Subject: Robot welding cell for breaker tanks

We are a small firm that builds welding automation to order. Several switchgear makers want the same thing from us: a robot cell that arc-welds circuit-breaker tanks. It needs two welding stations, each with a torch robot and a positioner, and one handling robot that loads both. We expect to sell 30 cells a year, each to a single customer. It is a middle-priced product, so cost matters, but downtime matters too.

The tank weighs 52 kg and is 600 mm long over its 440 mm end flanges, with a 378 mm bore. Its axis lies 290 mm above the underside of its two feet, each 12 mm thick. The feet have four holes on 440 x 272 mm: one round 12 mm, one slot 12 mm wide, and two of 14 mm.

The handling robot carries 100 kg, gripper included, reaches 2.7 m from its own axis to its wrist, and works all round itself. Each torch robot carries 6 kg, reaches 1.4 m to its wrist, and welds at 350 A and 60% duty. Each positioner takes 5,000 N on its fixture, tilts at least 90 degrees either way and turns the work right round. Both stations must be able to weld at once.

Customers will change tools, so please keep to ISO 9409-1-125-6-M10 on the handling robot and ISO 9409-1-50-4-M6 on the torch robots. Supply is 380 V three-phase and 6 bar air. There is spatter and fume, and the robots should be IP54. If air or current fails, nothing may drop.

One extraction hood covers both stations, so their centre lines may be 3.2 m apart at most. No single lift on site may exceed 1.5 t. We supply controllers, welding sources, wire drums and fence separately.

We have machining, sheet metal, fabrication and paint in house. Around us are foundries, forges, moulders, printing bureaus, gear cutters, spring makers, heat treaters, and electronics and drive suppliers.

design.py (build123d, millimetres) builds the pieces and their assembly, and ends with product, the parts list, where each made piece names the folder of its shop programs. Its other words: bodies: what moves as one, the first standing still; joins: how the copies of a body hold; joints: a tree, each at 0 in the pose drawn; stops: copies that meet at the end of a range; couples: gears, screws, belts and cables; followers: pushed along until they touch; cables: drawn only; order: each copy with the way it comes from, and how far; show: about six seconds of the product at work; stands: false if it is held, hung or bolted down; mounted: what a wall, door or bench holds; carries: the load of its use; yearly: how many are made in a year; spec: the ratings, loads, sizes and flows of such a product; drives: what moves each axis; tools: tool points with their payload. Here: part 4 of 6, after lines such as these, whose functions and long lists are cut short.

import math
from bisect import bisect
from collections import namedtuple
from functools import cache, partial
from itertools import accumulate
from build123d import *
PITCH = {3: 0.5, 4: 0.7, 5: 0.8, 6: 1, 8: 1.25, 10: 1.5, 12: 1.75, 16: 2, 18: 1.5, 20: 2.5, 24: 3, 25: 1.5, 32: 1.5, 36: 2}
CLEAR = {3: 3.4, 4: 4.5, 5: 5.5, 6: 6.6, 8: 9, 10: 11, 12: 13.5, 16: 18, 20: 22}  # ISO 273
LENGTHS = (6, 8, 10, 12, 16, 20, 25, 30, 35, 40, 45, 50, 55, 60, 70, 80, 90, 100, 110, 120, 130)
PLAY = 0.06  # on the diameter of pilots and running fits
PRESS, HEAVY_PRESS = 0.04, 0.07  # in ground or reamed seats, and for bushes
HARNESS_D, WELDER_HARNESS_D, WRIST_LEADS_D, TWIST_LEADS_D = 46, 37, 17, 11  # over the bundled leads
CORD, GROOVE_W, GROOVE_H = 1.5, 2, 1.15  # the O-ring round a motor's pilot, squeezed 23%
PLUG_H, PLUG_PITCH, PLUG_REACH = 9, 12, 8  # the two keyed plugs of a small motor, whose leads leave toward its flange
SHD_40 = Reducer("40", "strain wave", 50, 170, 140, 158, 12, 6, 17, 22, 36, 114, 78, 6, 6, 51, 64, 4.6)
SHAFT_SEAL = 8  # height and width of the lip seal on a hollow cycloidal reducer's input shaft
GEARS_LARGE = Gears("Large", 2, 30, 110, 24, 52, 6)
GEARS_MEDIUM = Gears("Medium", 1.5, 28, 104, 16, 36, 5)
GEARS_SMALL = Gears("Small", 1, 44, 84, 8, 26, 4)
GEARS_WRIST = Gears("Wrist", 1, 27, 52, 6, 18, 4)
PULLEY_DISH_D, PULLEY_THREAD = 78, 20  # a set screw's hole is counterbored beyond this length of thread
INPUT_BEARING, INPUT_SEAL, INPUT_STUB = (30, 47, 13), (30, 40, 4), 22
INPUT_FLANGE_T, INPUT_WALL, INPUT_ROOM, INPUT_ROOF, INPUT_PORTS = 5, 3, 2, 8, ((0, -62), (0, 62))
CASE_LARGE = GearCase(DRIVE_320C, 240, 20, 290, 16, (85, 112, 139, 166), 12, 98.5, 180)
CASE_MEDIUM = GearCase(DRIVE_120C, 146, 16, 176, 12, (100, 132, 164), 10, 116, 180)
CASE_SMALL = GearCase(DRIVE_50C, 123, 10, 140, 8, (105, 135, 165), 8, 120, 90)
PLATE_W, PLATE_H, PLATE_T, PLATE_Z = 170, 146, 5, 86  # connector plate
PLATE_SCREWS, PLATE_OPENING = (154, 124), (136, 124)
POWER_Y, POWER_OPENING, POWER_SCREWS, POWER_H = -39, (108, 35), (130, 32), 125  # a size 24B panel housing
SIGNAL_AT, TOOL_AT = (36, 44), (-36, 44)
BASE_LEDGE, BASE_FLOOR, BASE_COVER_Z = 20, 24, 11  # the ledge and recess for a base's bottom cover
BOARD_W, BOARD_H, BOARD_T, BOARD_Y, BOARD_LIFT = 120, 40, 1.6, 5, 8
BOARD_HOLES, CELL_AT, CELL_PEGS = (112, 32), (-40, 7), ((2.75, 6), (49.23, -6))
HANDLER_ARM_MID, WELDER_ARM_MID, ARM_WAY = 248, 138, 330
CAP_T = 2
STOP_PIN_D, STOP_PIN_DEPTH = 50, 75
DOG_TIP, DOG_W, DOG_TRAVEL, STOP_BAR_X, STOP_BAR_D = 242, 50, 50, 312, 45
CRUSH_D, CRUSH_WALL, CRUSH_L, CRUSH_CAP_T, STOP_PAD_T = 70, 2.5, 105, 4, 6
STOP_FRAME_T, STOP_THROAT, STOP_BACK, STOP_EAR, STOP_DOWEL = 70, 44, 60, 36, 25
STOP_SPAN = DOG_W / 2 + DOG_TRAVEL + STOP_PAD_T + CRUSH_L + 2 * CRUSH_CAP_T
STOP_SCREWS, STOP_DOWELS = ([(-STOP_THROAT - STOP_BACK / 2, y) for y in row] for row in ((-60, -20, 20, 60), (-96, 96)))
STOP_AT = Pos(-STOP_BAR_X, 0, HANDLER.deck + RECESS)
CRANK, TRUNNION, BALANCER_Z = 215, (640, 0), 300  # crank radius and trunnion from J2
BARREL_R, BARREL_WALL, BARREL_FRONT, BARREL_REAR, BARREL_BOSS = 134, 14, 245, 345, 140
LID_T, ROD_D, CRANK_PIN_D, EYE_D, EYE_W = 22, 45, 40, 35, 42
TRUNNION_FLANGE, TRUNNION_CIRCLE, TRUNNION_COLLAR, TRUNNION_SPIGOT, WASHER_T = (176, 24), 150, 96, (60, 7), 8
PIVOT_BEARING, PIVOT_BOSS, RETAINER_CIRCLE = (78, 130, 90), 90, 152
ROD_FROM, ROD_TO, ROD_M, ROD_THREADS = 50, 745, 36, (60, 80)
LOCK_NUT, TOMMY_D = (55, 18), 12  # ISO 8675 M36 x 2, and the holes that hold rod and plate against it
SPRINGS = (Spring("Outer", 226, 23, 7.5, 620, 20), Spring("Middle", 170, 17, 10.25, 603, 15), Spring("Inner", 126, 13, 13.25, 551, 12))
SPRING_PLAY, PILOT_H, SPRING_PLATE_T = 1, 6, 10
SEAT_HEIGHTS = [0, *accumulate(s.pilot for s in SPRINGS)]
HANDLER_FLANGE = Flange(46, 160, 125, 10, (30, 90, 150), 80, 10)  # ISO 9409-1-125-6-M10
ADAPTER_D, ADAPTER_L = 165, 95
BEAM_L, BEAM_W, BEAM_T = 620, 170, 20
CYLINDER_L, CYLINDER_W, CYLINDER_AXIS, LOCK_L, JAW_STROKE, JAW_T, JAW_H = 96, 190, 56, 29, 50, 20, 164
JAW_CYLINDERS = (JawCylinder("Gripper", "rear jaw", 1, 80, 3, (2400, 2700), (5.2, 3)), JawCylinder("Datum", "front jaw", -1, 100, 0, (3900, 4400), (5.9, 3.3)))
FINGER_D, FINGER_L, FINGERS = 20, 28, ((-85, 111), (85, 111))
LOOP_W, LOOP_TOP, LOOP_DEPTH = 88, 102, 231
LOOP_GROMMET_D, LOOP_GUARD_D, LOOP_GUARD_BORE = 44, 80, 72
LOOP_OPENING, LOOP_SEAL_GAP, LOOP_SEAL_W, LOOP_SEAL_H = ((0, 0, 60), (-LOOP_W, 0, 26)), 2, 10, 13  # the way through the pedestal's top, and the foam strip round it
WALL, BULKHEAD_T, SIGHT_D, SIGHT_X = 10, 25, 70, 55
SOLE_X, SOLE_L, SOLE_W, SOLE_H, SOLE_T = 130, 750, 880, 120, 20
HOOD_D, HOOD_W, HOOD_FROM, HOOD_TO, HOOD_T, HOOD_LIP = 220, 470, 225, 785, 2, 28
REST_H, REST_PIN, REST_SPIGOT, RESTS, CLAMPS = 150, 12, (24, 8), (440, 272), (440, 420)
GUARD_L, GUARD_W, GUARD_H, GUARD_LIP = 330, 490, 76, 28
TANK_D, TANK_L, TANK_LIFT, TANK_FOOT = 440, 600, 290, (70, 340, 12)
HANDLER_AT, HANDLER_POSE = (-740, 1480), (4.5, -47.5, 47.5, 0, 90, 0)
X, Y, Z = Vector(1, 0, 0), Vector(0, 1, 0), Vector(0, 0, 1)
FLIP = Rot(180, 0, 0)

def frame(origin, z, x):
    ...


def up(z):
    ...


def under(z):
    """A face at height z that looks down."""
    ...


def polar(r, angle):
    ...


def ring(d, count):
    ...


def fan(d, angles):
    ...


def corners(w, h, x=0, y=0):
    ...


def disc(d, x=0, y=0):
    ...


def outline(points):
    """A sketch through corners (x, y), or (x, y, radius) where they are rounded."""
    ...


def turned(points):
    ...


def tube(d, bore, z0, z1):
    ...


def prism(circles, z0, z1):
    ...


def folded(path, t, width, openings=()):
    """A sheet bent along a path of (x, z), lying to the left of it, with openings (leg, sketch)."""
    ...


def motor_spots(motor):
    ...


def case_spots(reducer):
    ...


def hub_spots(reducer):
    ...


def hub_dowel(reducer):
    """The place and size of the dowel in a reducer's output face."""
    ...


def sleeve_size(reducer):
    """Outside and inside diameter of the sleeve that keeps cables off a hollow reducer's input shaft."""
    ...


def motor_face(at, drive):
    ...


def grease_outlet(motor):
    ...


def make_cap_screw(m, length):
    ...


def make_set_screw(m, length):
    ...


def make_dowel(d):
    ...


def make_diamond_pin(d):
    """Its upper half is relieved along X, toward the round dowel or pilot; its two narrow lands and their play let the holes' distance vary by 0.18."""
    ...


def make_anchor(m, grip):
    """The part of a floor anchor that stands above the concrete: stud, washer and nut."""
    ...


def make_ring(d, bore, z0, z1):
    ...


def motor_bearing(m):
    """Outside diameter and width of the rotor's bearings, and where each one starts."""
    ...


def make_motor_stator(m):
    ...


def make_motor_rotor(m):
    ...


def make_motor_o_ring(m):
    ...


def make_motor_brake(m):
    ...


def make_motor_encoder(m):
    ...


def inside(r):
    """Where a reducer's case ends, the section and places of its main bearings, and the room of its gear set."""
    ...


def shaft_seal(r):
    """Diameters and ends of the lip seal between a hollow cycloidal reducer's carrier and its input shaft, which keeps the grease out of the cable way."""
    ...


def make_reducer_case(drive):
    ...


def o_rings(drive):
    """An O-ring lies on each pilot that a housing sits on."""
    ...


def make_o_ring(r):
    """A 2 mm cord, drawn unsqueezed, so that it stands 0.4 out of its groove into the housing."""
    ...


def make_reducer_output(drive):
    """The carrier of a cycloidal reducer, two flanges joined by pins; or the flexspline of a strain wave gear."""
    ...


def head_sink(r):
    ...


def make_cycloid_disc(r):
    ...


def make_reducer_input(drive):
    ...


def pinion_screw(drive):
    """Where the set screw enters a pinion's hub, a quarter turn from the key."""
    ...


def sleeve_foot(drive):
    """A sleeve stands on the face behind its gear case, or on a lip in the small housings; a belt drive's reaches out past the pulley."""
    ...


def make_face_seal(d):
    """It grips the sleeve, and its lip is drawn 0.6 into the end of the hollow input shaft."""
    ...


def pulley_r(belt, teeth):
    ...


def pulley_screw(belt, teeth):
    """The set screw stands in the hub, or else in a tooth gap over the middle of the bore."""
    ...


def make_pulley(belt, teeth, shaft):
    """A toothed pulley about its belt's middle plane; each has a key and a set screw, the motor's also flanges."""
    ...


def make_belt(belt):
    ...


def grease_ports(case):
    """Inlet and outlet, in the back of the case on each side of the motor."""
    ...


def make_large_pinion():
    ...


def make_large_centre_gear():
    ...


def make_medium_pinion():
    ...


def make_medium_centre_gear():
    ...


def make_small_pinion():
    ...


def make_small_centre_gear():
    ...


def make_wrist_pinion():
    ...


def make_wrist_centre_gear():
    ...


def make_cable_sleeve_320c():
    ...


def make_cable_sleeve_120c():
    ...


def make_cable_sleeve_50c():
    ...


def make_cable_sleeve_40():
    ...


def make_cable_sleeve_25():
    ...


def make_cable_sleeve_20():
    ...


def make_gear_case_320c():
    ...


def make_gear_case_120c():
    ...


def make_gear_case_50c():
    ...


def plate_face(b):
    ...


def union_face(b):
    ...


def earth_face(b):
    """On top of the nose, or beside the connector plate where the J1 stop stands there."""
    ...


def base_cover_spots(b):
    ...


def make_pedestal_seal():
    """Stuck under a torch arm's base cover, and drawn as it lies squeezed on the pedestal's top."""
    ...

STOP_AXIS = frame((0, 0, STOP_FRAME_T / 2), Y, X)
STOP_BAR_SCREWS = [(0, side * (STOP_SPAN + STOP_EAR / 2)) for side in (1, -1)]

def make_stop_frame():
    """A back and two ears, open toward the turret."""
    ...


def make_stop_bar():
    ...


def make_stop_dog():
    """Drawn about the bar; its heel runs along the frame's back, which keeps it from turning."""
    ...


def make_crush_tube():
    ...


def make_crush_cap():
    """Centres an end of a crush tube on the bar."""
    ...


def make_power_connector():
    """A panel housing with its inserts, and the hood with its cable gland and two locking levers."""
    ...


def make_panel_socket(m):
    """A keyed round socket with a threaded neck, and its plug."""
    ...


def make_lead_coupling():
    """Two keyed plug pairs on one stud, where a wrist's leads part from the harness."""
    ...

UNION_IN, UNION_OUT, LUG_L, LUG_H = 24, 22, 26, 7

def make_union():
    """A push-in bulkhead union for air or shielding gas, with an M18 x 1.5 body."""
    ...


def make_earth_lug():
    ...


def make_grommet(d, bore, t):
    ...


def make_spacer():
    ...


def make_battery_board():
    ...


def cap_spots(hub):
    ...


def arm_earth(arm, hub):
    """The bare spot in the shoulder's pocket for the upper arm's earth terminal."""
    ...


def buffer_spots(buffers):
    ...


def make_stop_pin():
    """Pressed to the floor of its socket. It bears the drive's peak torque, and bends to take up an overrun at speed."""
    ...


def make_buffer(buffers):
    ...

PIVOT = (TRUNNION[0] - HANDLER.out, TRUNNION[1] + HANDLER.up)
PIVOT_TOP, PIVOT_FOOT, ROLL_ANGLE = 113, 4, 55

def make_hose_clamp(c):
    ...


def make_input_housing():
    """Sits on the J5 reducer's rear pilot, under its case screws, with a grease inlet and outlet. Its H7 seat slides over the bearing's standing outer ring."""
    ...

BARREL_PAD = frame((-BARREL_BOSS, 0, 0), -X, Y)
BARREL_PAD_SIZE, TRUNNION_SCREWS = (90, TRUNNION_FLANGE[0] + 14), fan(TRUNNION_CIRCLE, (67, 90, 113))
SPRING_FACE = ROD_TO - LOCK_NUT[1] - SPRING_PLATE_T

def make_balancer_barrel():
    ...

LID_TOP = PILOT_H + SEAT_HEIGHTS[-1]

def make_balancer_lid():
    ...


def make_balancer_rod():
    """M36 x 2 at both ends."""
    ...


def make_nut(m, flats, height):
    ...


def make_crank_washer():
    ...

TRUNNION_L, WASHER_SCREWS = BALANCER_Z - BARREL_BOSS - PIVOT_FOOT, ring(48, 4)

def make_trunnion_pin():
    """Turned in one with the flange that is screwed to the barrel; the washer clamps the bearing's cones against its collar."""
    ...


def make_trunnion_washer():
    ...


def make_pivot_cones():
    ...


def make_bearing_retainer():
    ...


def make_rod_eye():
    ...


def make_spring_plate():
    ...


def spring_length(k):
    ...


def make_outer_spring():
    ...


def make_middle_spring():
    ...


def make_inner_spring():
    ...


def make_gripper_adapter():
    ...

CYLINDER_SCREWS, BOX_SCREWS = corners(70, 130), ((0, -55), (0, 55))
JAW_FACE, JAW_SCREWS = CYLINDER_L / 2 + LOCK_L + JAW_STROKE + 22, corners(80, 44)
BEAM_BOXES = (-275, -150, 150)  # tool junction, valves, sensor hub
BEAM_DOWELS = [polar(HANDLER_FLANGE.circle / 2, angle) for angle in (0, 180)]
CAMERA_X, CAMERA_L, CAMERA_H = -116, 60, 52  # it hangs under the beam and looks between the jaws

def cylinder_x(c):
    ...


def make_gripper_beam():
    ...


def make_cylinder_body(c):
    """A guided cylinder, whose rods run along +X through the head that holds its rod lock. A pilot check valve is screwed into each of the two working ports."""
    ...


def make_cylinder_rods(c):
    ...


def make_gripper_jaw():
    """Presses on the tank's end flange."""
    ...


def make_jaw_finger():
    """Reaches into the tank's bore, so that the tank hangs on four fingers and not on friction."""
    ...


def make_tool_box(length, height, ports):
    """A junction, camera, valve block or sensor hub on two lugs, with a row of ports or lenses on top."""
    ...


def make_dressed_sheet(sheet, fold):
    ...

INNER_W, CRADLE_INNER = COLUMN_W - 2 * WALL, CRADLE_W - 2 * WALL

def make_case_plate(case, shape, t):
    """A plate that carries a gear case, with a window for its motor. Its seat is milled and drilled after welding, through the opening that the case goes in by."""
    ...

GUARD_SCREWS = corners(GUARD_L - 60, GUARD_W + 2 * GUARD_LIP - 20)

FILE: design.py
def make_spatter_guard():
    """Roofs the fixture's hoses, leads and sensor hub."""
    w, lip = GUARD_W / 2, GUARD_W / 2 + GUARD_LIP
    holes = [(0, disc(CLEAR[6] + 1, 10, x)) if y < 0 else (4, disc(CLEAR[6] + 1, GUARD_LIP - 10, x)) for x, y in GUARD_SCREWS]
    sheet, fold = folded([(-lip, 0), (-w, 0), (-w, GUARD_H), (w, GUARD_H), (w, 0), (lip, 0)], HOOD_T, GUARD_L, holes)
    return make_dressed_sheet(sheet, fold)


def make_tank():
    """The work: a circuit-breaker tank with end flanges and two feet. One hole and one slot locate it; the other two holes are clear."""
    r, half = TANK_D / 2, TANK_L / 2
    axis = frame((0, 0, TANK_LIFT), X, Y)
    with BuildPart() as tank:
        for x in (-RESTS[0] / 2, RESTS[0] / 2):
            extrude(outline(corners(*TANK_FOOT[:2], x)), TANK_FOOT[2])
            extrude(outline(corners(10, 240, x)), TANK_LIFT)
        add(axis * turned([(0, -half), (r, -half), (r, 20 - half), (r - 25, 20 - half), (r - 25, half - 20), (r, half - 20), (r, half), (0, half)]))
        holes = [[(0, 0, REST_PIN / 2)], [(-1, 0, REST_PIN / 2), (1, 0, REST_PIN / 2)], *[[(0, 0, REST_PIN / 2 + 1)]] * 2]
        add([axis * tube(TANK_D - 62, 0, -half, half), *(Pos(*p) * prism(hole, 0, TANK_FOOT[2]) for p, hole in zip(corners(*RESTS), holes))], mode=Mode.SUBTRACT)
    return tank.part


def make_cradle_shelf():
    return make_case_plate(CASE_MEDIUM, outline(corners(420, CRADLE_INNER, 50)), SOLE_T)


# ---------------------------------------------------------------- the list of pieces
IRON, ALLOY, STEEL, SHEET = "ductile iron", "aluminium A356", "mild steel S235", "steel DC01"
C45, CRMO, GEAR_STEEL, BAR_ALLOY = "steel C45", "alloy steel 42CrMo4", "case-hardening steel 16MnCr5", "aluminium 6061-T6"
YELLOW, LEMON, SLATE, PALE, BLACK = "#f2b01e paint", "#e3c008 paint", "#2b3140 paint", "#c3c8c8 paint", "#16171a paint"
PIECES, MAKERS, PLACES, BODIES = {}, {}, {}, {"floor": []}
JOINS, JOINTS, STOPS, FOLLOWERS, COUPLES, DRIVES, TOOLS, CABLES, MOUNTED, ORDER = ([] for _ in range(10))


def made(name, maker, material, finish):
    PIECES[name], MAKERS[name] = {"folder": name.lower().replace(" ", "_"), "material": material, "finish": finish}, maker
    return name


def bought(name, maker, what, finish=None, kg=None, material="steel", **more):
    PIECES[name], MAKERS[name] = {"bought": what, **({"finish": finish, "material": material, "grams": round(1000 * kg, 1)} if kg else {}), **more}, maker
    return name


def ring_kg(d, bore, width, density):
    return math.pi / 4 * (d * d - bore * bore) * width * density / 1e6


def threads(m, spots, z0, z1, male=False, at=Pos()):
    return [{"male": male, "d": m, "pitch": PITCH[m], "from": point(at, *p, z0), "to": point(at, *p, z1)} for p in spots]


@cache
def piece(name):
    return MAKERS[name]()


def copies(name):
    return [at * piece(name) for at in PLACES[name]]


# ---------------------------------------------------------------- placing and fastening
def point(at, x=0, y=0, z=0):
    return [round(v, 4) for v in (at * Pos(x, y, z)).position]


def heading(at, way=Z):
    return [round(v, 7) for v in (at * Pos(way)).position - at.position]


def put(name, link, at):
    PLACES.setdefault(name, []).append(at)
    copy = f"{name}-{len(PLACES[name])}"
    BODIES.setdefault(link, []).append(copy)
    return copy


def step(steps, what, at, travel, way=Z):
    steps.append({"put": what, "from": heading(at, way), "travel": travel})


def fit(steps, name, link, at, travel=40, way=Z):
    """Places one copy, which comes in from its own `way`."""
    copy = put(name, link, at)
    step(steps, [copy], at, travel, way)
    return copy


def group(steps, name, bench, at, travel, way=Z):
    steps.append({"group": name, "steps": bench})
    step(steps, ["@" + name], at, travel, way)


def screws(steps, link, at, spots, m, grip, thread=0, singly=False):
    """Cap screws whose heads bear on `at`, as long as their thread allows. All are class 12.9, set in a thread lock that also seals them."""
    length = max(n for n in LENGTHS if n <= grip + (thread or 2 * m - 0.5))
    name = bought(f"Cap screw M{m}x{length}, thread lock", partial(make_cap_screw, m, length), f"ISO4762 M{m}x{length}")
    heads = [put(name, link, at * Pos(*p)) for p in spots]
    for batch in [[head] for head in heads] if singly else [heads]:
        step(steps, batch, at, length + 5)


def set_screw(steps, link, at, m, length, name="Set screw", sunk=0):
    fit(steps, bought(f"{name} M{m}x{length}, thread lock", partial(make_set_screw, m, length), f"ISO4026 M{m}x{length}"), link, at, sunk + length + 5)


def dowels(steps, link, at, spots, d, holder):
    """A round dowel and a diamond pin; or, where a pilot centres the piece, a diamond pin alone to clock it."""
    *firsts, last = spots
    what = (f"ISO2338 {d}x{2 * d}",) if d <= 12 else (f"hardened dowel pin ISO 8734 {d} m6 x {2 * d}", "steel", ring_kg(d, 0, 2 * d, 7.85))
    pins = [put(bought(f"Dowel {d}x{2 * d}", partial(make_dowel, d), *what), link, at * Pos(*p, -d)) for p in firsts]
    name = bought(f"Diamond pin {d}", partial(make_diamond_pin, d), f"hardened and ground diamond dowel pin, shank {d} m6, head {d - PLAY:g}, {2 * d} long", "steel", ring_kg(d, 0, 1.75 * d, 7.85))
    pins.append(put(name, link, at * frame((*last, -d), Z, Vector(firsts[0] if firsts else (0, 0)) - Vector(last))))
    JOINS.extend([pin, holder, "press"] for pin in pins)
    step(steps, pins, at, 2 * d)


def anchors(at, spots, grip, foot, roofed=False):
    """The floor holds the studs, and their nuts clamp the foot to it. They go in with their nuts on"""
    name = bought(f"Floor anchor {grip}", partial(make_anchor, 20, grip), "resin floor anchor M20 with washer and nut", "zinc steel", 0.2)
    studs = [put(name, "floor", at * Pos(*p, grip)) for p in spots]
    MOUNTED.append(foot)
    for stud, p in zip(studs, spots):
        JOINS.append([stud, foot, "glue"])
        if roofed:  # brought in from the side, under the pedestal's top
            ORDER.append({"put": [stud], "path": [[0, 0, grip + 5], [*p, 0]]})
        else:
            step(ORDER, [stud], at, grip + 5)


def weld(steps, name, link, at, to, way=Z):
    copy = fit(steps, name, link, at, 60, way)
    JOINS.extend([copy, other, "weld"] for other in to)
    return copy


# ---------------------------------------------------------------- one servo axis
SLEEVES = {"320C": make_cable_sleeve_320c, "120C": make_cable_sleeve_120c, "50C": make_cable_sleeve_50c, "40": make_cable_sleeve_40, "25": make_cable_sleeve_25, "20": make_cable_sleeve_20}
GEAR_CASES = {CASE_LARGE: make_gear_case_320c, CASE_MEDIUM: make_gear_case_120c, CASE_SMALL: make_gear_case_50c}
GEAR_PAIRS = {GEARS_LARGE: (make_large_pinion, make_large_centre_gear), GEARS_MEDIUM: (make_medium_pinion, make_medium_centre_gear),
              GEARS_SMALL: (make_small_pinion, make_small_centre_gear), GEARS_WRIST: (make_wrist_pinion, make_wrist_centre_gear)}


def fit_pulley(steps, link, at, belt, teeth, shaft, way=Z):
    r, screw, small = pulley_r(belt, teeth), pulley_screw(belt, teeth), teeth == belt.small
    wall = 6 if small and belt.hub else r - shaft / 2
    kg = ring_kg(2 * r, shaft, belt.width + 3, 2.7) - ring_kg(PULLEY_DISH_D, shaft, 0 if small else belt.dish, 2.7)
    name = bought(f"Pulley {belt.name} {teeth}T", partial(make_pulley, belt, teeth, shaft), f"timing pulley HTD {belt.name}, {teeth} teeth, keyed", "aluminium", kg, "aluminium",
                  threads=threads(4, [(0, 0)], shaft / 2 + min(wall, PULLEY_THREAD), shaft / 2, at=screw))
    pulley, length = fit(steps, name, link, at, 40, way), 12 if wall > 15 else 5
    set_screw(steps, link, at * screw * up(shaft / 2 + length - 0.01), 4, length, sunk=round(wall - length))
    return pulley

class Servo:
    """A joint with its reducer and motor. `seat` is the reducer's place on the housing's link, `hub` its output face on the other link."""

    def __init__(self, name, drive, housing, seat, output, hub, parent, axis, limits, angle, speed, motor_at=None):
        self.name, self.drive, self.housing, self.seat, self.output, self.hub = name, drive, housing, seat, output, hub
        self.motor_at = motor_at or seat * Pos(drive.offset, 0, drive.face)
        self.rotor = name + " rotor"
        self.input = name + " input" if drive.first_stage > 1 else self.rotor
        hinge = lambda joint, on, moves, at: {"name": joint, "type": "hinge", "on": on, "moves": moves, "at": point(at), "axis": axis}
        JOINTS.append({**hinge(name, parent, output if parent == housing else housing, seat), "range": [limit - angle for limit in limits]})
        JOINTS.append(hinge(self.rotor, housing, self.rotor, self.motor_at))
        if self.input != self.rotor:
            JOINTS.append(hinge(self.input, housing, self.input, seat))
        self.ratio = drive.reducer.ratio * (1 if parent == housing else -1) * (1 if drive.reducer.kind == "cycloidal" else -1)
        self.speed, self.sockets = speed, Rot(0, 0, drive.sockets)

    def sleeve(self, steps, holder):
        name = made(f"Cable sleeve {self.drive.reducer.size}", SLEEVES[self.drive.reducer.size], *((STEEL, "blackened steel") if self.drive.reducer.kind == "cycloidal" else (BAR_ALLOY, "aluminium")))
        link, way = (self.output, -Z) if self.drive.belt else (self.housing, Z)
        self.liner = fit(steps, name, link, self.seat * up(sleeve_foot(self.drive)), 190, way)
        JOINS.append([self.liner, holder, "glue"])
        if self.drive.belt:
            return
        d = sleeve_size(self.drive.reducer)[0]
        fit(steps, bought(f"Face seal {d}", partial(make_face_seal, d), f"axial lip seal for a {d} shaft", "black rubber", d / 1.5e4, "rubber FKM"), self.housing, self.seat * up(self.drive.floor), 150)

    def reducer(self, steps):
        drive, r, i, seat = self.drive, self.drive.reducer, inside(self.drive.reducer), self.seat
        build = f"RV-{r.size}, {r.ratio}:1, with its main bearings" if r.kind == "cycloidal" else f"{'SHD' if r is SHD_40 else 'SHF'}-{r.size}-2UH, {r.ratio}:1, sealed, with its main and input bearings"
        what = f"{'hollow ' * bool(r.bore)}{r.kind} reducer {build}"
        names = ("case", "carrier", "input shaft") if r.kind == "cycloidal" else ("circular spline", "flexspline", "wave generator")
        part = lambda name, maker, share, link, at, finish="steel", material="steel", **more: put(bought(f"{drive.name} {name}", maker, what, finish, share * r.kg, material, **more), link, at)
        bearing = ring_kg(r.hub + 2 * i.race, r.hub - 2 * i.race, i.width, 5.5) / r.kg
        carrier, discs = self.hub * up(-r.out), 2 * (r.kind == "cycloidal")
        tapped = {} if drive.belt else {"threads": threads(r.hub_screw, hub_spots(r), r.out, r.out - 2.15 * r.hub_screw)}
        unit = [part(names[0], partial(make_reducer_case, drive), 0.46 - 0.03 * discs - 2 * bearing, self.housing, seat, "blackened steel"),
                part(names[1], partial(make_reducer_output, drive), 0.5 - 0.08 * discs, self.output, carrier, **tapped),
                part(names[2], partial(make_reducer_input, drive), 0.04, self.input, seat),
                *(part("main bearing", partial(make_ring, r.hub + 2 * i.race, r.hub - 2 * i.race, 0, i.width), bearing, self.housing, seat * up(z), "chrome") for z in (i.rear, i.fore)),
                *(part("cycloid disc", partial(make_cycloid_disc, r), 0.11, self.output, carrier * Pos(0.3 - 0.6 * k, 0, i.low + k * (i.high - i.low + 2) / 2), "chrome") for k in range(discs)),
                part("lip seal", partial(make_ring, r.hub + 2 * i.race, r.hub - PLAY, 0, 3), 0.5 * bearing / i.width, self.housing, seat * up(i.front - 3), "black rubber", "rubber FKM"),
                *(part("O-ring", partial(make_o_ring, r), ring_kg(r.pilot, r.pilot - 3.2, 2, 1.3) / r.kg, self.housing, seat * up(z), "black rubber", "rubber NBR") for z in o_rings(drive))]
        if discs and r.bore:
            size = shaft_seal(r)
            unit.append(part("shaft seal", partial(make_ring, *size), ring_kg(*size[:2], SHAFT_SEAL, 1.9) / r.kg, self.output, carrier, "black rubber", "rubber FKM"))
        self.carrier, self.shaft = unit[1:3]
        COUPLES.append({"follows": self.input, "drive": self.name, "ratio": self.ratio, "between": [self.shaft, unit[1]], "unit": True})
        bench = [{"put": unit}]
        if drive.housed:
            self.input_bearing(bench)
        dowels(bench, self.output, self.hub, *hub_dowel(r), self.carrier)
        if drive.gears:
            wheel = made(f"{drive.gears.name} centre gear", GEAR_PAIRS[drive.gears][1], GEAR_STEEL, "steel")
            self.wheel = fit(bench, wheel, self.input, seat * up(drive.gear_top - drive.gears.width), 30, -Z)
            JOINS.append([self.wheel, self.shaft, "press"])
            group(steps, self.name + " reducer", bench, seat, r.out - drive.floor + 10)
        else:
            group(steps, self.name + " reducer", bench, seat, r.out - drive.face, -Z if drive.belt else Z)
        if drive.housed:
            self.hub_screws(steps)
            self.input_housing(steps)
        cover = INPUT_FLANGE_T * drive.housed
        screws(steps, self.housing, seat * (under(-cover) if drive.belt else up(r.flange)), case_spots(r), r.screw, r.flange + cover, 2.5 * r.screw - (0 if drive.belt else 1))

    def input_bearing(self, bench):
        """Pressed onto the input shaft while the reducer lies on the bench, with an anvil under the shaft's other end."""
        ceiling, (bore, d, width) = self.seat * under(-self.drive.reducer.back - INPUT_ROOM), INPUT_BEARING
        what = f"double-row angular contact ball bearing 3906, {bore} x {d} x {width}"
        rings = [put(bought(f"Input bearing {name} ring", partial(make_ring, *size, 0, width), what, "chrome", 0.035), link, ceiling)
                 for name, size, link in (("outer", (d, (d + bore) / 2 + PLAY), self.housing), ("inner", ((d + bore) / 2, bore), self.input))]
        step(bench, rings, ceiling, 45)
        JOINS.append([rings[1], self.shaft, "press"])

    def input_housing(self, steps):
        at, bench, width = self.seat * FLIP, [], INPUT_BEARING[2]
        ceiling = at * up(self.drive.reducer.back + INPUT_ROOM)
        housing = fit(bench, made("Input housing", make_input_housing, "aluminium 7075-T6", "aluminium"), self.housing, at)
        seal = bought("Input shaft seal", partial(make_ring, INPUT_SEAL[1], INPUT_SEAL[0], 0, INPUT_SEAL[2]), "radial lip seal {} x {} x {}".format(*INPUT_SEAL), "black rubber", 0.004, "rubber FKM")
        JOINS.append([fit(bench, seal, self.housing, ceiling * up(width + 1)), housing, "press"])
        for p in INPUT_PORTS:
            set_screw(bench, self.housing, ceiling * Pos(*p, INPUT_ROOF), 8, 8, "Grease plug")
        group(steps, self.name + " input housing", bench, at, 70)

    def motor_unit(self, at):
        drive, m, g = self.drive, self.drive.motor, self.drive.gears
        what = f"AC servo motor, {m.frame} frame, {m.watts} W, {m.torque} N m, to {m.rpm} rpm, with shaft seal, 24 V brake {round(1.6 * m.torque, 1)} N m and 17-bit absolute encoder"
        part = lambda name, maker, share, link, place, finish, **more: put(bought(f"Motor {m.frame}{m.build} {name}", maker, what, finish, share * m.kg, **more), link, place)
        self.spindle = at * Rot(0, 0, 180 / g.pinion if g and g.pinion % 2 == 0 else 0)
        d, width, places = motor_bearing(m)
        bearing = ring_kg(d, m.shaft, width, 5.5) / m.kg
        tapped = {"threads": threads(m.screw, [(0, 0)], m.shaft_l, m.shaft_l - 2.5 * m.screw)} if m.frame >= 80 else {}
        unit = [part("stator", partial(make_motor_stator, m), 0.62 - 2 * bearing, self.housing, at * self.sockets, BLACK),
                part("rotor", partial(make_motor_rotor, m), 0.18, self.rotor, self.spindle, "steel", **tapped),
                part("brake", partial(make_motor_brake, m), 0.16, self.housing, at, BLACK),
                part("encoder", partial(make_motor_encoder, m), 0.04, self.housing, at * self.sockets, "black plastic"),
                *(part("bearing", partial(make_ring, d, m.shaft + 0.02, 0, width), bearing, self.housing, at * up(z), "chrome") for z in places)]
        rated = round(m.torque * drive.first_stage * drive.reducer.ratio * (0.82 if drive.reducer.kind == "cycloidal" else 0.7))
        rated = min(rated, REDUCER_TORQUE[drive.reducer.size])
        DRIVES.append({"joint": self.name, "by": unit[:2], "rated": rated, "peak": round(2.5 * rated), "speed": self.speed, "brake": True})
        return unit

    def motor(self, steps):
        drive, m, g, at = self.drive, self.drive.motor, self.drive.gears, self.motor_at
        seal = bought(f"Motor O-ring {m.pilot:g}", partial(make_motor_o_ring, m), f"O-ring {m.pilot:g} x {CORD}, NBR 70", "black rubber", m.pilot / 1.4e5, "rubber NBR")
        fit(steps, seal, self.housing, at, 10, -Z)
        unit = self.motor_unit(at)
        if g:
            bench, length = [{"put": unit}], {4: 5, 5: 6, 6: 8}[g.set_screw]
            self.pinion = fit(bench, made(f"{g.name} pinion", GEAR_PAIRS[g][0], GEAR_STEEL, "steel"), self.rotor, self.spindle, m.shaft_l + 5)
            set_screw(bench, self.rotor, self.spindle * pinion_screw(drive) * up(length - (g.hub - m.shaft) / 2 - 0.01), g.set_screw, length)
            group(steps, self.name + " motor", bench, at, m.shaft_l + 10, -Z)
        else:
            step(steps, unit, at, m.shaft_l + 10, -Z)
        screws(steps, self.housing, at * under(-m.flange), motor_spots(m), m.screw, m.flange, 2 * m.screw)

    def couple(self, steps):
        """A spur pair meshes as it goes in; an input shaft in line is screwed to the motor's."""
        m, g = self.drive.motor, self.drive.gears
        if g:
            COUPLES.append({"follows": self.rotor, "drive": self.input, "ratio": -g.wheel / g.pinion, "between": [self.pinion, self.wheel]})
        else:
            screws(steps, self.rotor, self.motor_at * up(m.shaft_l + 10), [(0, 0)], m.screw, 10)

    def build(self, steps, holder=None):
        if self.drive.gears:
            self.sleeve(steps, holder)
        else:
            set_screw(steps, self.housing, motor_face(self.seat, self.drive) * Pos(*grease_outlet(self.drive.motor), -4), 8, 8, "Grease plug")
        self.reducer(steps)
        self.motor(steps)
        self.couple(steps)

    def hub_screws(self, steps, plate=0):
        r = self.drive.reducer
        if self.drive.belt:
            grip = r.out + r.back - head_sink(r)
            screws(steps, self.output, self.hub * under(-grip), hub_spots(r), r.hub_screw, grip, 3 * r.hub_screw if r.bore else 0)
        else:
            screws(steps, self.output, self.hub * up(plate), hub_spots(r), r.hub_screw, plate)

    def belt_drive(self, steps, plate, make_plate):
        slots, size, t, lift = plate
        r, m, belt, at = self.drive.reducer, self.drive.motor, self.drive.belt, self.motor_at
        plane = self.seat * up(-r.back - belt.plane)
        height = (plane.position - at.position).dot(Vector(heading(at)))
        bench = [{"put": self.motor_unit(at)}]
        fit(bench, made(f"Motor plate {m.frame}", make_plate, STEEL, "zinc steel"), self.housing, at)
        screws(bench, self.housing, at * under(-m.flange), motor_spots(m), m.screw, m.flange, t + 1)
        outward = height - t < belt.width / 2 + belt.hub  # with no room by the plate, the hub points away from it
        small = fit_pulley(bench, self.rotor, at * (under if outward else up)(height), belt, belt.small, m.shaft, -Z if outward else Z)
        if lift:
            spacer = bought("Motor plate spacer", partial(make_ring, 3 * size, CLEAR[size], 0, lift), f"steel spacer {3 * size} x {CLEAR[size]} x {lift}", "zinc steel", ring_kg(3 * size, CLEAR[size], lift, 7.85))
            step(steps, [put(spacer, self.housing, at * Pos(*p, -lift)) for p in slots], at, 20)
        group(steps, self.name + " motor", bench, at, 200)
        screws(steps, self.housing, at * up(t), slots, size, t + lift, 1.5 * t)
        bench = []
        large = fit_pulley(bench, self.input, plane, belt, belt.large, self.drive.stub)
        group(steps, self.name + " pulley", bench, plane, 40, -Z)
        length = round(2 * belt.span / belt.pitch + (belt.small + belt.large) / 2) * belt.pitch
        band = put(bought(f"Toothed belt {belt.name}", partial(make_belt, belt), f"toothed belt HTD {length}-{belt.name}-{belt.width}", "black rubber", length * belt.width * belt.pitch / 2e6, "rubber CR"), self.housing, at * Pos(-belt.span, 0, height))
        steps.append({"put": [band], "in_place": "wound"})  # an endless belt, slipped over the large pulley while the motor plate is slack
        COUPLES.append({"follows": self.rotor, "drive": self.input, "between": [small, large], "belt": band})

    def gear_case(self, steps, case, name, finish, holder, with_motor=False):
        drive = self.drive
        dowels(steps, self.housing, self.seat * up(drive.face), fan(case.circle, [case.dowel_angle]), case.dowel, holder)
        bench = [] if with_motor else steps
        made(name, GEAR_CASES[case], IRON, finish)
        PIECES[name]["folder"] = f"gear_case_{drive.reducer.size.lower()}"
        housing = fit(bench, name, self.housing, self.seat)
        for p in grease_ports(case):
            set_screw(bench, self.housing, self.seat * under(drive.face + 1) * Pos(*p), 8, 8, "Grease plug")
        if with_motor:
            self.motor(bench)
            group(steps, self.name + " gear case", bench, self.seat, 450)
        grip = drive.floor - case.screw - 1 - drive.face
        screws(steps, self.housing, self.seat * up(drive.face + grip), fan(case.circle, case.angles), case.screw, grip, min(2 * case.screw - 0.5, BULKHEAD_T))
        self.sleeve(steps, housing)
        self.reducer(steps)
        if not with_motor:
            self.motor(steps)
        self.couple(steps)

    def plug(self, out, signal=False):
        """A run that ends on the motor's power or signal plug."""
        m = self.drive.motor
        if m.frame < 100:
            x, y, z = (m.frame + PLUG_H) / 2, PLUG_PITCH * (0.5 - signal), PLUG_REACH - m.stator - m.brake
            return self.housing, self.motor_at * self.sockets, [(x, y, z + out), (x, y, z)]
        x, z = (m.frame / 2 + 20, -m.stator - m.brake - 0.4 * m.encoder) if signal else (m.frame / 2 + 32, 30 - m.stator)
        return self.housing, self.motor_at * self.sockets, [(x + out, 0, z), (x, 0, z)]


REDUCER_TORQUE = {"500N": 4900, "380N": 3720, "320C": 3130, "120C": 1170, "50C": 490, "80N": 780, "60N": 600, "42N": 410, "25N": 245, "40": 96, "25": 27, "20": 25}


class Chain:
    """The frames and link names of a six-axis arm in its pose."""

    def __init__(self, name, arm, foot, pose, ranges, speeds):
        self.name, self.arm, self.pose, self.ranges, self.speeds, w = name, arm, pose, ranges, speeds, arm.way
        moves = [Rot(0, 0, pose[0]) * Plane.XZ.location, Pos(w * arm.out, arm.up) * Rot(0, 0, -w * pose[1]), Pos(0, arm.upper) * Rot(0, 0, -w * pose[2]),
                 Pos(0, arm.offset) * Rot(w * pose[3], 0, 0), Pos(w * arm.fore, 0) * Rot(0, 0, -w * pose[4]), Rot(w * pose[5], 0, 0)]
        self.at = list(accumulate(moves, lambda a, b: a * b, initial=foot))
        self.links = ["floor", *(f"{name} {link}" for link in ("turret", "upper arm", "elbow", "forearm", "wrist", "flange"))]
        self.base, self.upper = foot * Rot(0, 0, 90 - 90 * w), self.at[2] * Rot(0, 0, 90)
        self.flange = self.at[6] * frame((w * arm.hand, 0, 0), X * w, -Y)

    def servo(self, k, drive, seat, hub, motor_at=None):
        """J1 and J3 carry their housings on the moving link."""
        housing, output = (k, k - 1) if k in (1, 3) else (k - 1, k)
        axis = heading(self.at[k], Y if k == 1 else (X if k in (4, 6) else -Z) * self.arm.way)
        return Servo(f"{self.name} J{k}", drive, self.links[housing], self.at[housing] * seat, self.links[output], self.at[output] * hub, self.links[k - 1], axis,
                     self.ranges[k - 1], self.pose[k - 1], self.speeds[k - 1], motor_at and self.at[housing] * motor_at)

    def run(self, k, *points):
        return self.links[k], self.at[k], points

    def along_arm(self, *points):
        return self.links[2], self.upper, points


def fit_earth(steps, at, link="floor"):
    """A ring terminal on a bare face, under a toothed washer and a screw of its own."""
    fit(steps, bought("Earth terminal", make_earth_lug, "ring terminal M6, to 16 mm2", "tin", 0.008, "copper"), link, at, 15)
    fit(steps, bought("Toothed washer", partial(make_ring, 11, 6.4, 0, 0.7), "toothed lock washer DIN 6798 A 6.4", "zinc steel", 0.0004), link, at * up(1), 15)
    screws(steps, link, at * up(1.7), [(0, 0)], 6, 1.7, 9)


def fit_grommet(steps, link, at, d, bore, t):
    fit(steps, bought(f"Grommet {d}", partial(make_grommet, d, bore, t), f"slit strain relief grommet that grips {bore}, for a {d} hole in a {t} wall", "black rubber", ring_kg(d + 1, bore, t + 4, 1.2), "rubber EPDM"), link, at, t + 6)


def fit_cable_bush(steps, link, at, d, bore, holder):
    """A slit rubber bush, squeezed into its hole, that grips the harness."""
    name = bought(f"Cable bush {d}", partial(make_ring, d, bore, 0, 20), f"slit strain relief bush {d} x {bore} x 20", "black rubber", ring_kg(d, bore, 20, 1.2), "rubber EPDM")
    JOINS.append([fit(steps, name, link, at, 25), holder, "press"])


def fit_guide_bush(steps, link, at, reducer, bore, holder):
    """Lines the cable way over J1. A foam plug seals round the harness and slips in the bush, so that the harness twists over all its free length, from the base to the clamp on the turret."""
    d = sleeve_size(reducer)[1]
    name = bought(f"Guide bush {d}", partial(make_ring, d + HEAVY_PRESS, d - 2, 0, 20), f"plastic plain bearing {d - 2} x {d} x 20", "black plastic", ring_kg(d, d - 2, 20, 1.4), "POM")
    seal = bought(f"Harness seal {d}", partial(make_ring, d - 2, bore, 0, 20), f"slit closed-cell foam grommet {d} x {bore - 2} x 20", "black rubber", ring_kg(d, bore - 2, 20, 0.15), "EPDM foam")
    guide = fit(steps, name, link, at, 25)
    JOINS.extend([[guide, holder, "press"], [fit(steps, seal, link, at, 25), guide, "press"]])


def fit_connections(steps, foot, b, plate, cover, tool):
    """Closes a base, once its harness is drawn in."""
    at = foot * plate_face(b)
    bench, face = [], at * up(PLATE_T)
    fit(steps, bought("Bulkhead union", make_union, "push-in bulkhead union, M18 x 1.5, 10 bar", "nickel", 0.06, "brass", threads=threads(18, [(0, 0)], 0, -UNION_IN, True)), "floor", foot * union_face(b), 30)
    fit_earth(steps, foot * earth_face(b))
    fit(bench, plate, "floor", at)
    power = bought("Power connector", make_power_connector, "modular connector, size 24B, with hood and locking levers: 12 contacts 830 V 40 A, 32 contacts 500 V 16 A, and earth", "#8c9094 paint", 1.1, "aluminium")
    fit(bench, power, "floor", face * Pos(0, POWER_Y), 20)
    screws(bench, "floor", face * up(4), corners(*POWER_SCREWS, 0, POWER_Y), 4, 4, PLATE_T + 1)
    step(bench, [put(panel_socket(), "floor", face * Pos(*SIGNAL_AT)), put(tool, "floor", face * Pos(*TOOL_AT))], at, 20)
    spacer = bought("Board spacer", make_spacer, "hexagon spacer M3 x 8, male and female", "brass", 0.002, "brass", threads=threads(3, [(0, 0)], 0, -PLATE_T, True) + threads(3, [(0, 0)], BOARD_LIFT, 2))
    inner = at * Pos(0, BOARD_Y) * FLIP
    step(bench, [put(spacer, "floor", inner * Pos(*p)) for p in corners(*BOARD_HOLES)], inner, 20)
    fit(bench, made("Battery board", make_battery_board, "FR4", "green"), "floor", inner * up(BOARD_LIFT))
    screws(bench, "floor", inner * up(BOARD_LIFT + BOARD_T), corners(*BOARD_HOLES), 3, BOARD_T)
    group(steps, f"connector plate {len(PLACES['Battery board'])}", bench, at, 60)
    screws(steps, "floor", face, corners(*PLATE_SCREWS), 5, PLATE_T)
    lid = fit(steps, cover, "floor", foot * under(BASE_COVER_Z))
    screws(steps, "floor", foot * under(BASE_COVER_Z - CAP_T), base_cover_spots(b), 5, CAP_T)
    return lid


def fit_harness_loop(steps, foot, cover):
    """In a torch arm's base cover, a grommet grips the loop's fixed leg; the leg that twists hangs free in a guarded hole. A foam strip shuts base and pedestal into one room."""
    at = foot * under(BASE_COVER_Z - CAP_T)
    fit_grommet(steps, "floor", at * Pos(-LOOP_W, 0), LOOP_GROMMET_D, WELDER_HARNESS_D, CAP_T)
    what = f"slit edge guard ring, bore {LOOP_GUARD_BORE}, for a {LOOP_GUARD_D} hole in a {CAP_T} wall"
    fit(steps, bought("Edge guard", partial(make_grommet, LOOP_GUARD_D, LOOP_GUARD_BORE, CAP_T), what, "black rubber", 0.009, "rubber NBR"), "floor", at, 10)
    seal = bought("Pedestal seal", make_pedestal_seal, f"self-adhesive closed-cell foam strip {LOOP_SEAL_W} x {LOOP_SEAL_H}, its ends butted and bonded", "black rubber", 0.01, "EPDM foam")
    JOINS.append([fit(steps, seal, "floor", at, 20), cover, "glue"])


def panel_socket():
    return bought("Panel connector", partial(make_panel_socket, 32), "keyed round signal connector M32, 37 contacts, screened, 50 V 5 A, socket with plug and cable gland", "nickel", 0.2, "brass", threads=threads(32, [(0, 0)], 0, -10, True))


def tool_socket():
    return bought("Tool connector", partial(make_panel_socket, 25), "keyed round connector M25, 12 contacts, 50 V 8 A, socket with plug and cable gland", "nickel", 0.12, "brass", threads=threads(25, [(0, 0)], 0, -10, True))


def fit_lead_coupling(steps, link, at):
    what = "keyed motor coupling 630 V 12 A and encoder coupling, in a holder with an M8 stud"
    fit(steps, bought("Lead coupling", make_lead_coupling, what, "black plastic", 0.03, "PA6", threads=threads(8, [(0, 0)], 0, -6, True)), link, at, 15)


def welding_socket():
    return bought("Welding connector", partial(make_panel_socket, 32), "insulated twist-lock welding connector for 70 mm2, 400 A, socket with plug", "black rubber", 0.3, "brass", threads=threads(32, [(0, 0)], 0, -10, True))


def fit_stop_pins(steps, link, at, buffers, holder):
    sleeve = bought("Stop sleeve", partial(make_ring, buffers.d, STOP_PIN_D - 0.5, 0, buffers.h - 2), f"urethane tube {buffers.d} x {STOP_PIN_D}, 90 Shore A", "#e0a626 plastic", ring_kg(buffers.d, STOP_PIN_D, buffers.h, 1.2), "polyurethane rubber")
    for p in buffer_spots(buffers):
        pin = fit(steps, made("Stop pin", make_stop_pin, CRMO, "blackened steel"), link, at * Pos(*p), STOP_PIN_DEPTH + 5)
        JOINS.extend([[pin, holder, "press"], [fit(steps, sleeve, link, at * Pos(*p), buffers.h + 5), pin, "press"]])


def fit_drag_stop(steps, foot, base, turret):
    at, name = foot * STOP_AT, "stop dog"
    axis, top, bench, pads = at * STOP_AXIS, at * up(STOP_FRAME_T), [], []
    cap, ring_size = made("Crush tube cap", make_crush_cap, C45, "blackened steel"), (CRUSH_D - 4, STOP_BAR_D - 0.7)
    pad = bought("Stop pad", partial(make_ring, *ring_size, 0, STOP_PAD_T), f"urethane buffer ring {ring_size[0]} x {STOP_BAR_D - 1} x {STOP_PAD_T}, 90 Shore A", "#e0a626 plastic", ring_kg(*ring_size, STOP_PAD_T, 1.2), "polyurethane rubber")
    fit(bench, made("Stop frame", make_stop_frame, "structural steel S355", SLATE), "floor", at)
    for k, end in enumerate((axis * up(-STOP_SPAN), axis * under(STOP_SPAN))):
        stack, length = [], CRUSH_L + 2 * CRUSH_CAP_T
        fit(stack, cap, "floor", end)
        fit(stack, made("Crush tube", make_crush_tube, "aluminium 6063-T6", "aluminium"), "floor", end * up(CRUSH_CAP_T))
        fit(stack, cap, "floor", end * under(length), 20, -Z)
        group(bench, f"crush tube {k + 1}", stack, at, 90)
        pads.append(fit(bench, pad, "floor", end * up(length), 90, X))
    dog = fit(bench, made("Stop dog", make_stop_dog, "structural steel S355", "blackened steel"), name, axis * up(-DOG_W / 2), 90, X)
    bar = fit(bench, made("Stop bar", make_stop_bar, CRMO, "blackened steel"), "floor", axis, 2 * (STOP_SPAN + STOP_EAR) + 10)
    screws(bench, "floor", top, STOP_BAR_SCREWS, 10, STOP_FRAME_T - 12, 12)
    dowels(steps, "floor", at, STOP_DOWELS, STOP_DOWEL, base)
    group(steps, "J1 stop", bench, at, STOP_DOWEL + 5)
    screws(steps, "floor", top, STOP_SCREWS, 16, STOP_FRAME_T)
    JOINS.extend([ring_copy, bar, "press"] for ring_copy in pads)
    JOINTS.append({"name": name, "type": "slide", "on": "floor", "moves": name, "at": point(axis), "axis": heading(axis), "range": [-DOG_TRAVEL, DOG_TRAVEL]})
    STOPS.extend({"joint": name, "at": end, "between": [dog, ring_copy]} for end, ring_copy in zip((-DOG_TRAVEL, DOG_TRAVEL), pads))
    FOLLOWERS.append({"joint": name, "between": [dog, turret], "pushed": True})


def fit_buffers(steps, link, at, buffers, turn=Pos()):
    name = bought(f"Stop buffer {buffers.d}", partial(make_buffer, buffers), f"steel stop post with a urethane sleeve, {buffers.d} x {buffers.h}, M{buffers.screw} stud of class 10.9", "#e0a626 plastic", buffers.d ** 2 * buffers.h / 2e5,
                  threads=threads(buffers.screw, [(0, 0)], 0, -1.5 * buffers.screw, True))
    posts = [put(name, link, at * Pos(*p) * turn) for p in buffer_spots(buffers)]
    step(steps, posts, at * turn, 2 * buffers.screw)
    return posts


def fit_hose_clamp(steps, link, at, c):
    name = bought(f"Hose clamp {c.d}", partial(make_hose_clamp, c), f"conduit holder {c.d} with an M{c.screw} stud", "black plastic", c.d / 400, "PA6", threads=threads(c.screw, [(0, 0)], 0, -c.screw, True))
    fit(steps, name, link, at * c.at)


def close_hub(steps, chain, servo, x, hub, cap):
    at, link = chain.upper * Pos(x, 0), chain.links[2]
    servo.hub_screws(steps, hub.plate)
    set_screw(steps, link, at * up(chain.arm.side + hub.plate + 2), hub.plug, hub.plug - 4, "Grease plug")
    if not x:
        fit_earth(steps, at * arm_earth(chain.arm, hub), link)
    fit(steps, cap, link, at * up(hub.cap_z))
    screws(steps, link, at * up(hub.cap_z + CAP_T), cap_spots(hub), hub.cap_screw, CAP_T)


def main_axes(chain, foot, case, drive2, drive3):
    arm, turn = chain.arm, Rot(0, 0, 90)
    return (chain.servo(1, case.drive, foot * up(-case.drive.face), under(arm.deck)),
            chain.servo(2, drive2, Pos(arm.way * arm.out, arm.up, arm.side - drive2.reducer.out), turn * up(arm.side)),
            chain.servo(3, drive3, up(arm.side - drive3.reducer.out), turn * Pos(arm.upper, 0, arm.side)))


# ---------------------------------------------------------------- the handling arm, from the base out
CRANK_AT, CRANK_FACE = polar(CRANK, HANDLER_POSE[1]), Pos(0, -CRANK, HANDLER_ARM_MID + 30)
CRANK_TO_PIVOT = math.dist(CRANK_AT, TRUNNION)

def fit_balancer(steps, chain, shoulder):
    turret, arm_link = chain.links[1:3]
    at = chain.at[1] * frame((*PIVOT, BALANCER_Z), Vector(*TRUNNION) - Vector(*CRANK_AT), Z)
    rod_at, mouth, boss = at * up(-CRANK_TO_PIVOT), at * up(-BARREL_FRONT), at * BARREL_PAD
    bench = []
    lid = fit(bench, made("Balancer lid", make_balancer_lid, C45, YELLOW), "balancer", mouth)
    guide = bought("Rod bush", partial(make_ring, ROD_D + 8 + HEAVY_PRESS, ROD_D + 0.08 + HEAVY_PRESS, -LID_T, LID_TOP), f"self-lubricating bronze plain bearing 45 C8 x 53 x {LID_T + LID_TOP}", "bronze", 0.39, "bronze")  # 0.08 of play is left once it is pressed in
    JOINS.append([fit(bench, guide, "balancer", mouth), lid, "press"])
    fit(bench, made("Balancer rod", make_balancer_rod, "hardened shaft steel", "steel"), "balancer rod", rod_at, 760, -Z)
    eye = bought("Rod eye", make_rod_eye, "rod end 35, M36 x 2, with self-lubricating plain bearing", "blackened steel", 1.9, threads=threads(ROD_M, [(0, 0)], ROD_FROM + ROD_M, ROD_FROM - 4))
    nut = bought("Lock nut M36, thread lock", partial(make_nut, ROD_M, *LOCK_NUT), "thin nut ISO 8675 M36 x 2", "zinc steel", 0.23, threads=threads(ROD_M, [(0, 0)], 0, LOCK_NUT[1]))
    fit(bench, nut, "balancer rod", rod_at * up(ROD_FROM + ROD_M) * Rot(0, 0, 30), 70, -Z)
    fit(bench, eye, "balancer rod", rod_at, 50, -Z)
    springs = []
    for k, maker in enumerate((make_outer_spring, make_middle_spring, make_inner_spring)):  # a press holds them down until the spring plate's nut is on
        seat = mouth * up(PILOT_H + SEAT_HEIGHTS[k])
        spring = fit(bench, made(f"{SPRINGS[k].name} balancer spring", maker, "spring steel", BLACK), "balancer", seat, 560)
        springs.append({"copy": spring, "from": ["balancer", point(seat)], "to": ["balancer rod", point(seat, z=spring_length(k))]})
    fit(bench, made("Spring plate", make_spring_plate, C45, "blackened steel"), "balancer rod", rod_at * up(SPRING_FACE), 90)
    fit(bench, nut, "balancer rod", rod_at * up(SPRING_FACE + SPRING_PLATE_T))
    PIECES["Balancer rod"]["threads"] = threads(ROD_M, [(0, 0)], ROD_FROM, ROD_FROM + ROD_THREADS[0] - 4, True) + threads(ROD_M, [(0, 0)], ROD_TO, ROD_TO - ROD_THREADS[1] + 4, True)
    PIECES["Spring plate"]["threads"] = threads(ROD_M, [(0, 0)], SPRING_PLATE_T, -8)
    fit(bench, made("Balancer barrel", make_balancer_barrel, IRON, YELLOW), "balancer", at, 560)
    screws(bench, "balancer", mouth * under(-LID_T), ring(2 * BARREL_R - 15, 8), 8, LID_T)
    fit(bench, made("Trunnion pin", make_trunnion_pin, CRMO, "blackened steel"), "balancer", boss)
    screws(bench, "balancer", boss * up(TRUNNION_FLANGE[1]), TRUNNION_SCREWS, 12, TRUNNION_FLANGE[1])
    (bore, d, width), back = PIVOT_BEARING, chain.at[1] * Pos(*PIVOT, PIVOT_FOOT)
    what = f"sealed double-row tapered roller bearing unit {bore} x {d} x {width}, preset"
    rings = [put(bought("Pivot bearing outer ring", partial(make_ring, d, (d + bore) / 2 + PLAY, 0, width), what, "chrome", 2.4), turret, back),
             put(bought("Pivot bearing inner ring", make_pivot_cones, what, "chrome", 2), "balancer", back)]
    step(steps, rings, back, width + 10, -Z)
    JOINS.append([rings[0], shoulder, "press"])
    fit(steps, made("Bearing retainer", make_bearing_retainer, STEEL, "zinc steel"), turret, back * FLIP)
    screws(steps, turret, back * under(-WASHER_T), ring(RETAINER_CIRCLE, 6), 8, WASHER_T)
    group(steps, "spring balancer", bench, at, 300, X)  # hung with the arm upright and a spacer between lid and eye
    fit(steps, made("Trunnion washer", make_trunnion_washer, STEEL, "zinc steel"), "balancer", boss * up(TRUNNION_L))
    screws(steps, "balancer", boss * up(TRUNNION_L + 1.5 * WASHER_T), WASHER_SCREWS, 12, 1.5 * WASHER_T)
    end = chain.upper * CRANK_FACE * up(EYE_W + 0.5)
    fit(steps, made("Crank washer", make_crank_washer, STEEL, "zinc steel"), arm_link, end)
    screws(steps, arm_link, end * up(WASHER_T), [(0, 0)], 12, WASHER_T)
    JOINTS.append({"name": "balancer swing", "type": "hinge", "on": turret, "moves": "balancer", "at": point(boss), "axis": heading(at, X)})
    JOINTS.append({"name": "balancer stroke", "type": "slide", "on": "balancer", "moves": "balancer rod", "at": point(mouth), "axis": heading(at)})
    return {"loops": [{"between": ["balancer rod", arm_link], "at": point(rod_at), "axis": heading(at, X)}], "springs": springs}


def fit_gripper(steps, at, link, flange):
    f, beam = HANDLER_FLANGE, at * up(ADAPTER_L)
    bench = []
    adapter = fit(bench, made("Gripper adapter", make_gripper_adapter, BAR_ALLOY, "aluminium"), link, at)
    dowels(bench, link, at * FLIP, [(f.circle / 2, 0)], f.pin, adapter)
    group(steps, "adapter", bench, at, 30)
    dowels(steps, link, beam, BEAM_DOWELS, f.pin, adapter)
    bench = []
    fit(bench, made("Gripper beam", make_gripper_beam, BAR_ALLOY, "aluminium"), link, beam)
    for c in JAW_CYLINDERS:
        place, jaw = beam * Rot(0, 0, 90 - 90 * c.side) * Pos(cylinder_x(c), 0, BEAM_T), c.jaw
        rods = place * frame((0, 0, CYLINDER_AXIS), X, Y)
        what = f"guided pneumatic cylinder, bore {c.bore}, stroke {JAW_STROKE}, 6 bar, with position sensors, pilot check valves in its ports, and a spring-applied rod lock that holds {c.newtons[1]} N without air"
        unit = [put(bought(f"{c.name} cylinder", partial(make_cylinder_body, c), what, "aluminium", c.kg[0], "aluminium", threads=threads(10, CYLINDER_SCREWS, 0, 20)), link, place),
                put(bought(f"{c.name} piston", partial(make_cylinder_rods, c), what, "chrome", c.kg[1], threads=threads(10, JAW_SCREWS, JAW_FACE, JAW_FACE - 20)), jaw, rods)]
        step(bench, unit, place, 30)
        screws(bench, link, place * under(-BEAM_T), CYLINDER_SCREWS, 10, BEAM_T)
        fit(bench, made("Gripper jaw", make_gripper_jaw, BAR_ALLOY, "aluminium"), jaw, rods * up(JAW_FACE))
        screws(bench, jaw, rods * up(JAW_FACE + JAW_T), JAW_SCREWS, 10, JAW_T)
        step(bench, [put(made("Jaw finger", make_jaw_finger, C45, "blackened steel"), jaw, rods * Pos(*p) * under(JAW_FACE)) for p in FINGERS], rods, 20, -Z)
        screws(bench, jaw, rods * up(JAW_FACE + JAW_T), FINGERS, 8, JAW_T)
        JOINTS.append({"name": jaw, "type": "slide", "on": link, "moves": jaw, "at": point(rods), "axis": heading(rods, -Z), "range": [0, JAW_STROKE]})
        DRIVES.append({"joint": jaw, "by": unit, "rated": c.newtons[0], "peak": c.newtons[1], "speed": 200, "brake": True})
        STOPS.extend({"joint": jaw, "at": end, "between": unit[::-1]} for end in (0, JAW_STROKE))
    boxes = (("Tool junction", "hose end housing with air and 24 V distributor", 64, 130, 1), ("Valve block", "valve block, two 5/3 valves with vented centres, a 3/2 valve that releases the rod locks, and a pressure switch, 24 V 3 W", 56, 70, 2),
             ("Sensor hub", "sensor hub, 4 inputs, 24 V 1 W", 56, 48, 2), ("Gripper camera", "3D camera, 24 V 12 W", CAMERA_L, CAMERA_H, 2))
    places = [*(beam * Pos(x, 0) * FLIP for x in BEAM_BOXES), beam * Pos(CAMERA_X, 0, BEAM_T)]
    for place, (name, what, *shape) in zip(places, boxes):
        fit(bench, bought(name, partial(make_tool_box, *shape), what, "aluminium", shape[1] / 160, "aluminium"), link, place)
        screws(bench, link, place * up(6), [(x, 0.7 * y) for x, y in BOX_SCREWS], 6, 6)
    group(steps, "gripper", bench, at, 160)
    screws(steps, link, beam * up(BEAM_T), fan(f.circle, f.angles), f.screw, ADAPTER_L + BEAM_T)
    TOOLS.append({"on": flange, "at": point(at), "payload_kg": 100})  # the gripper's 32 kg are part of it
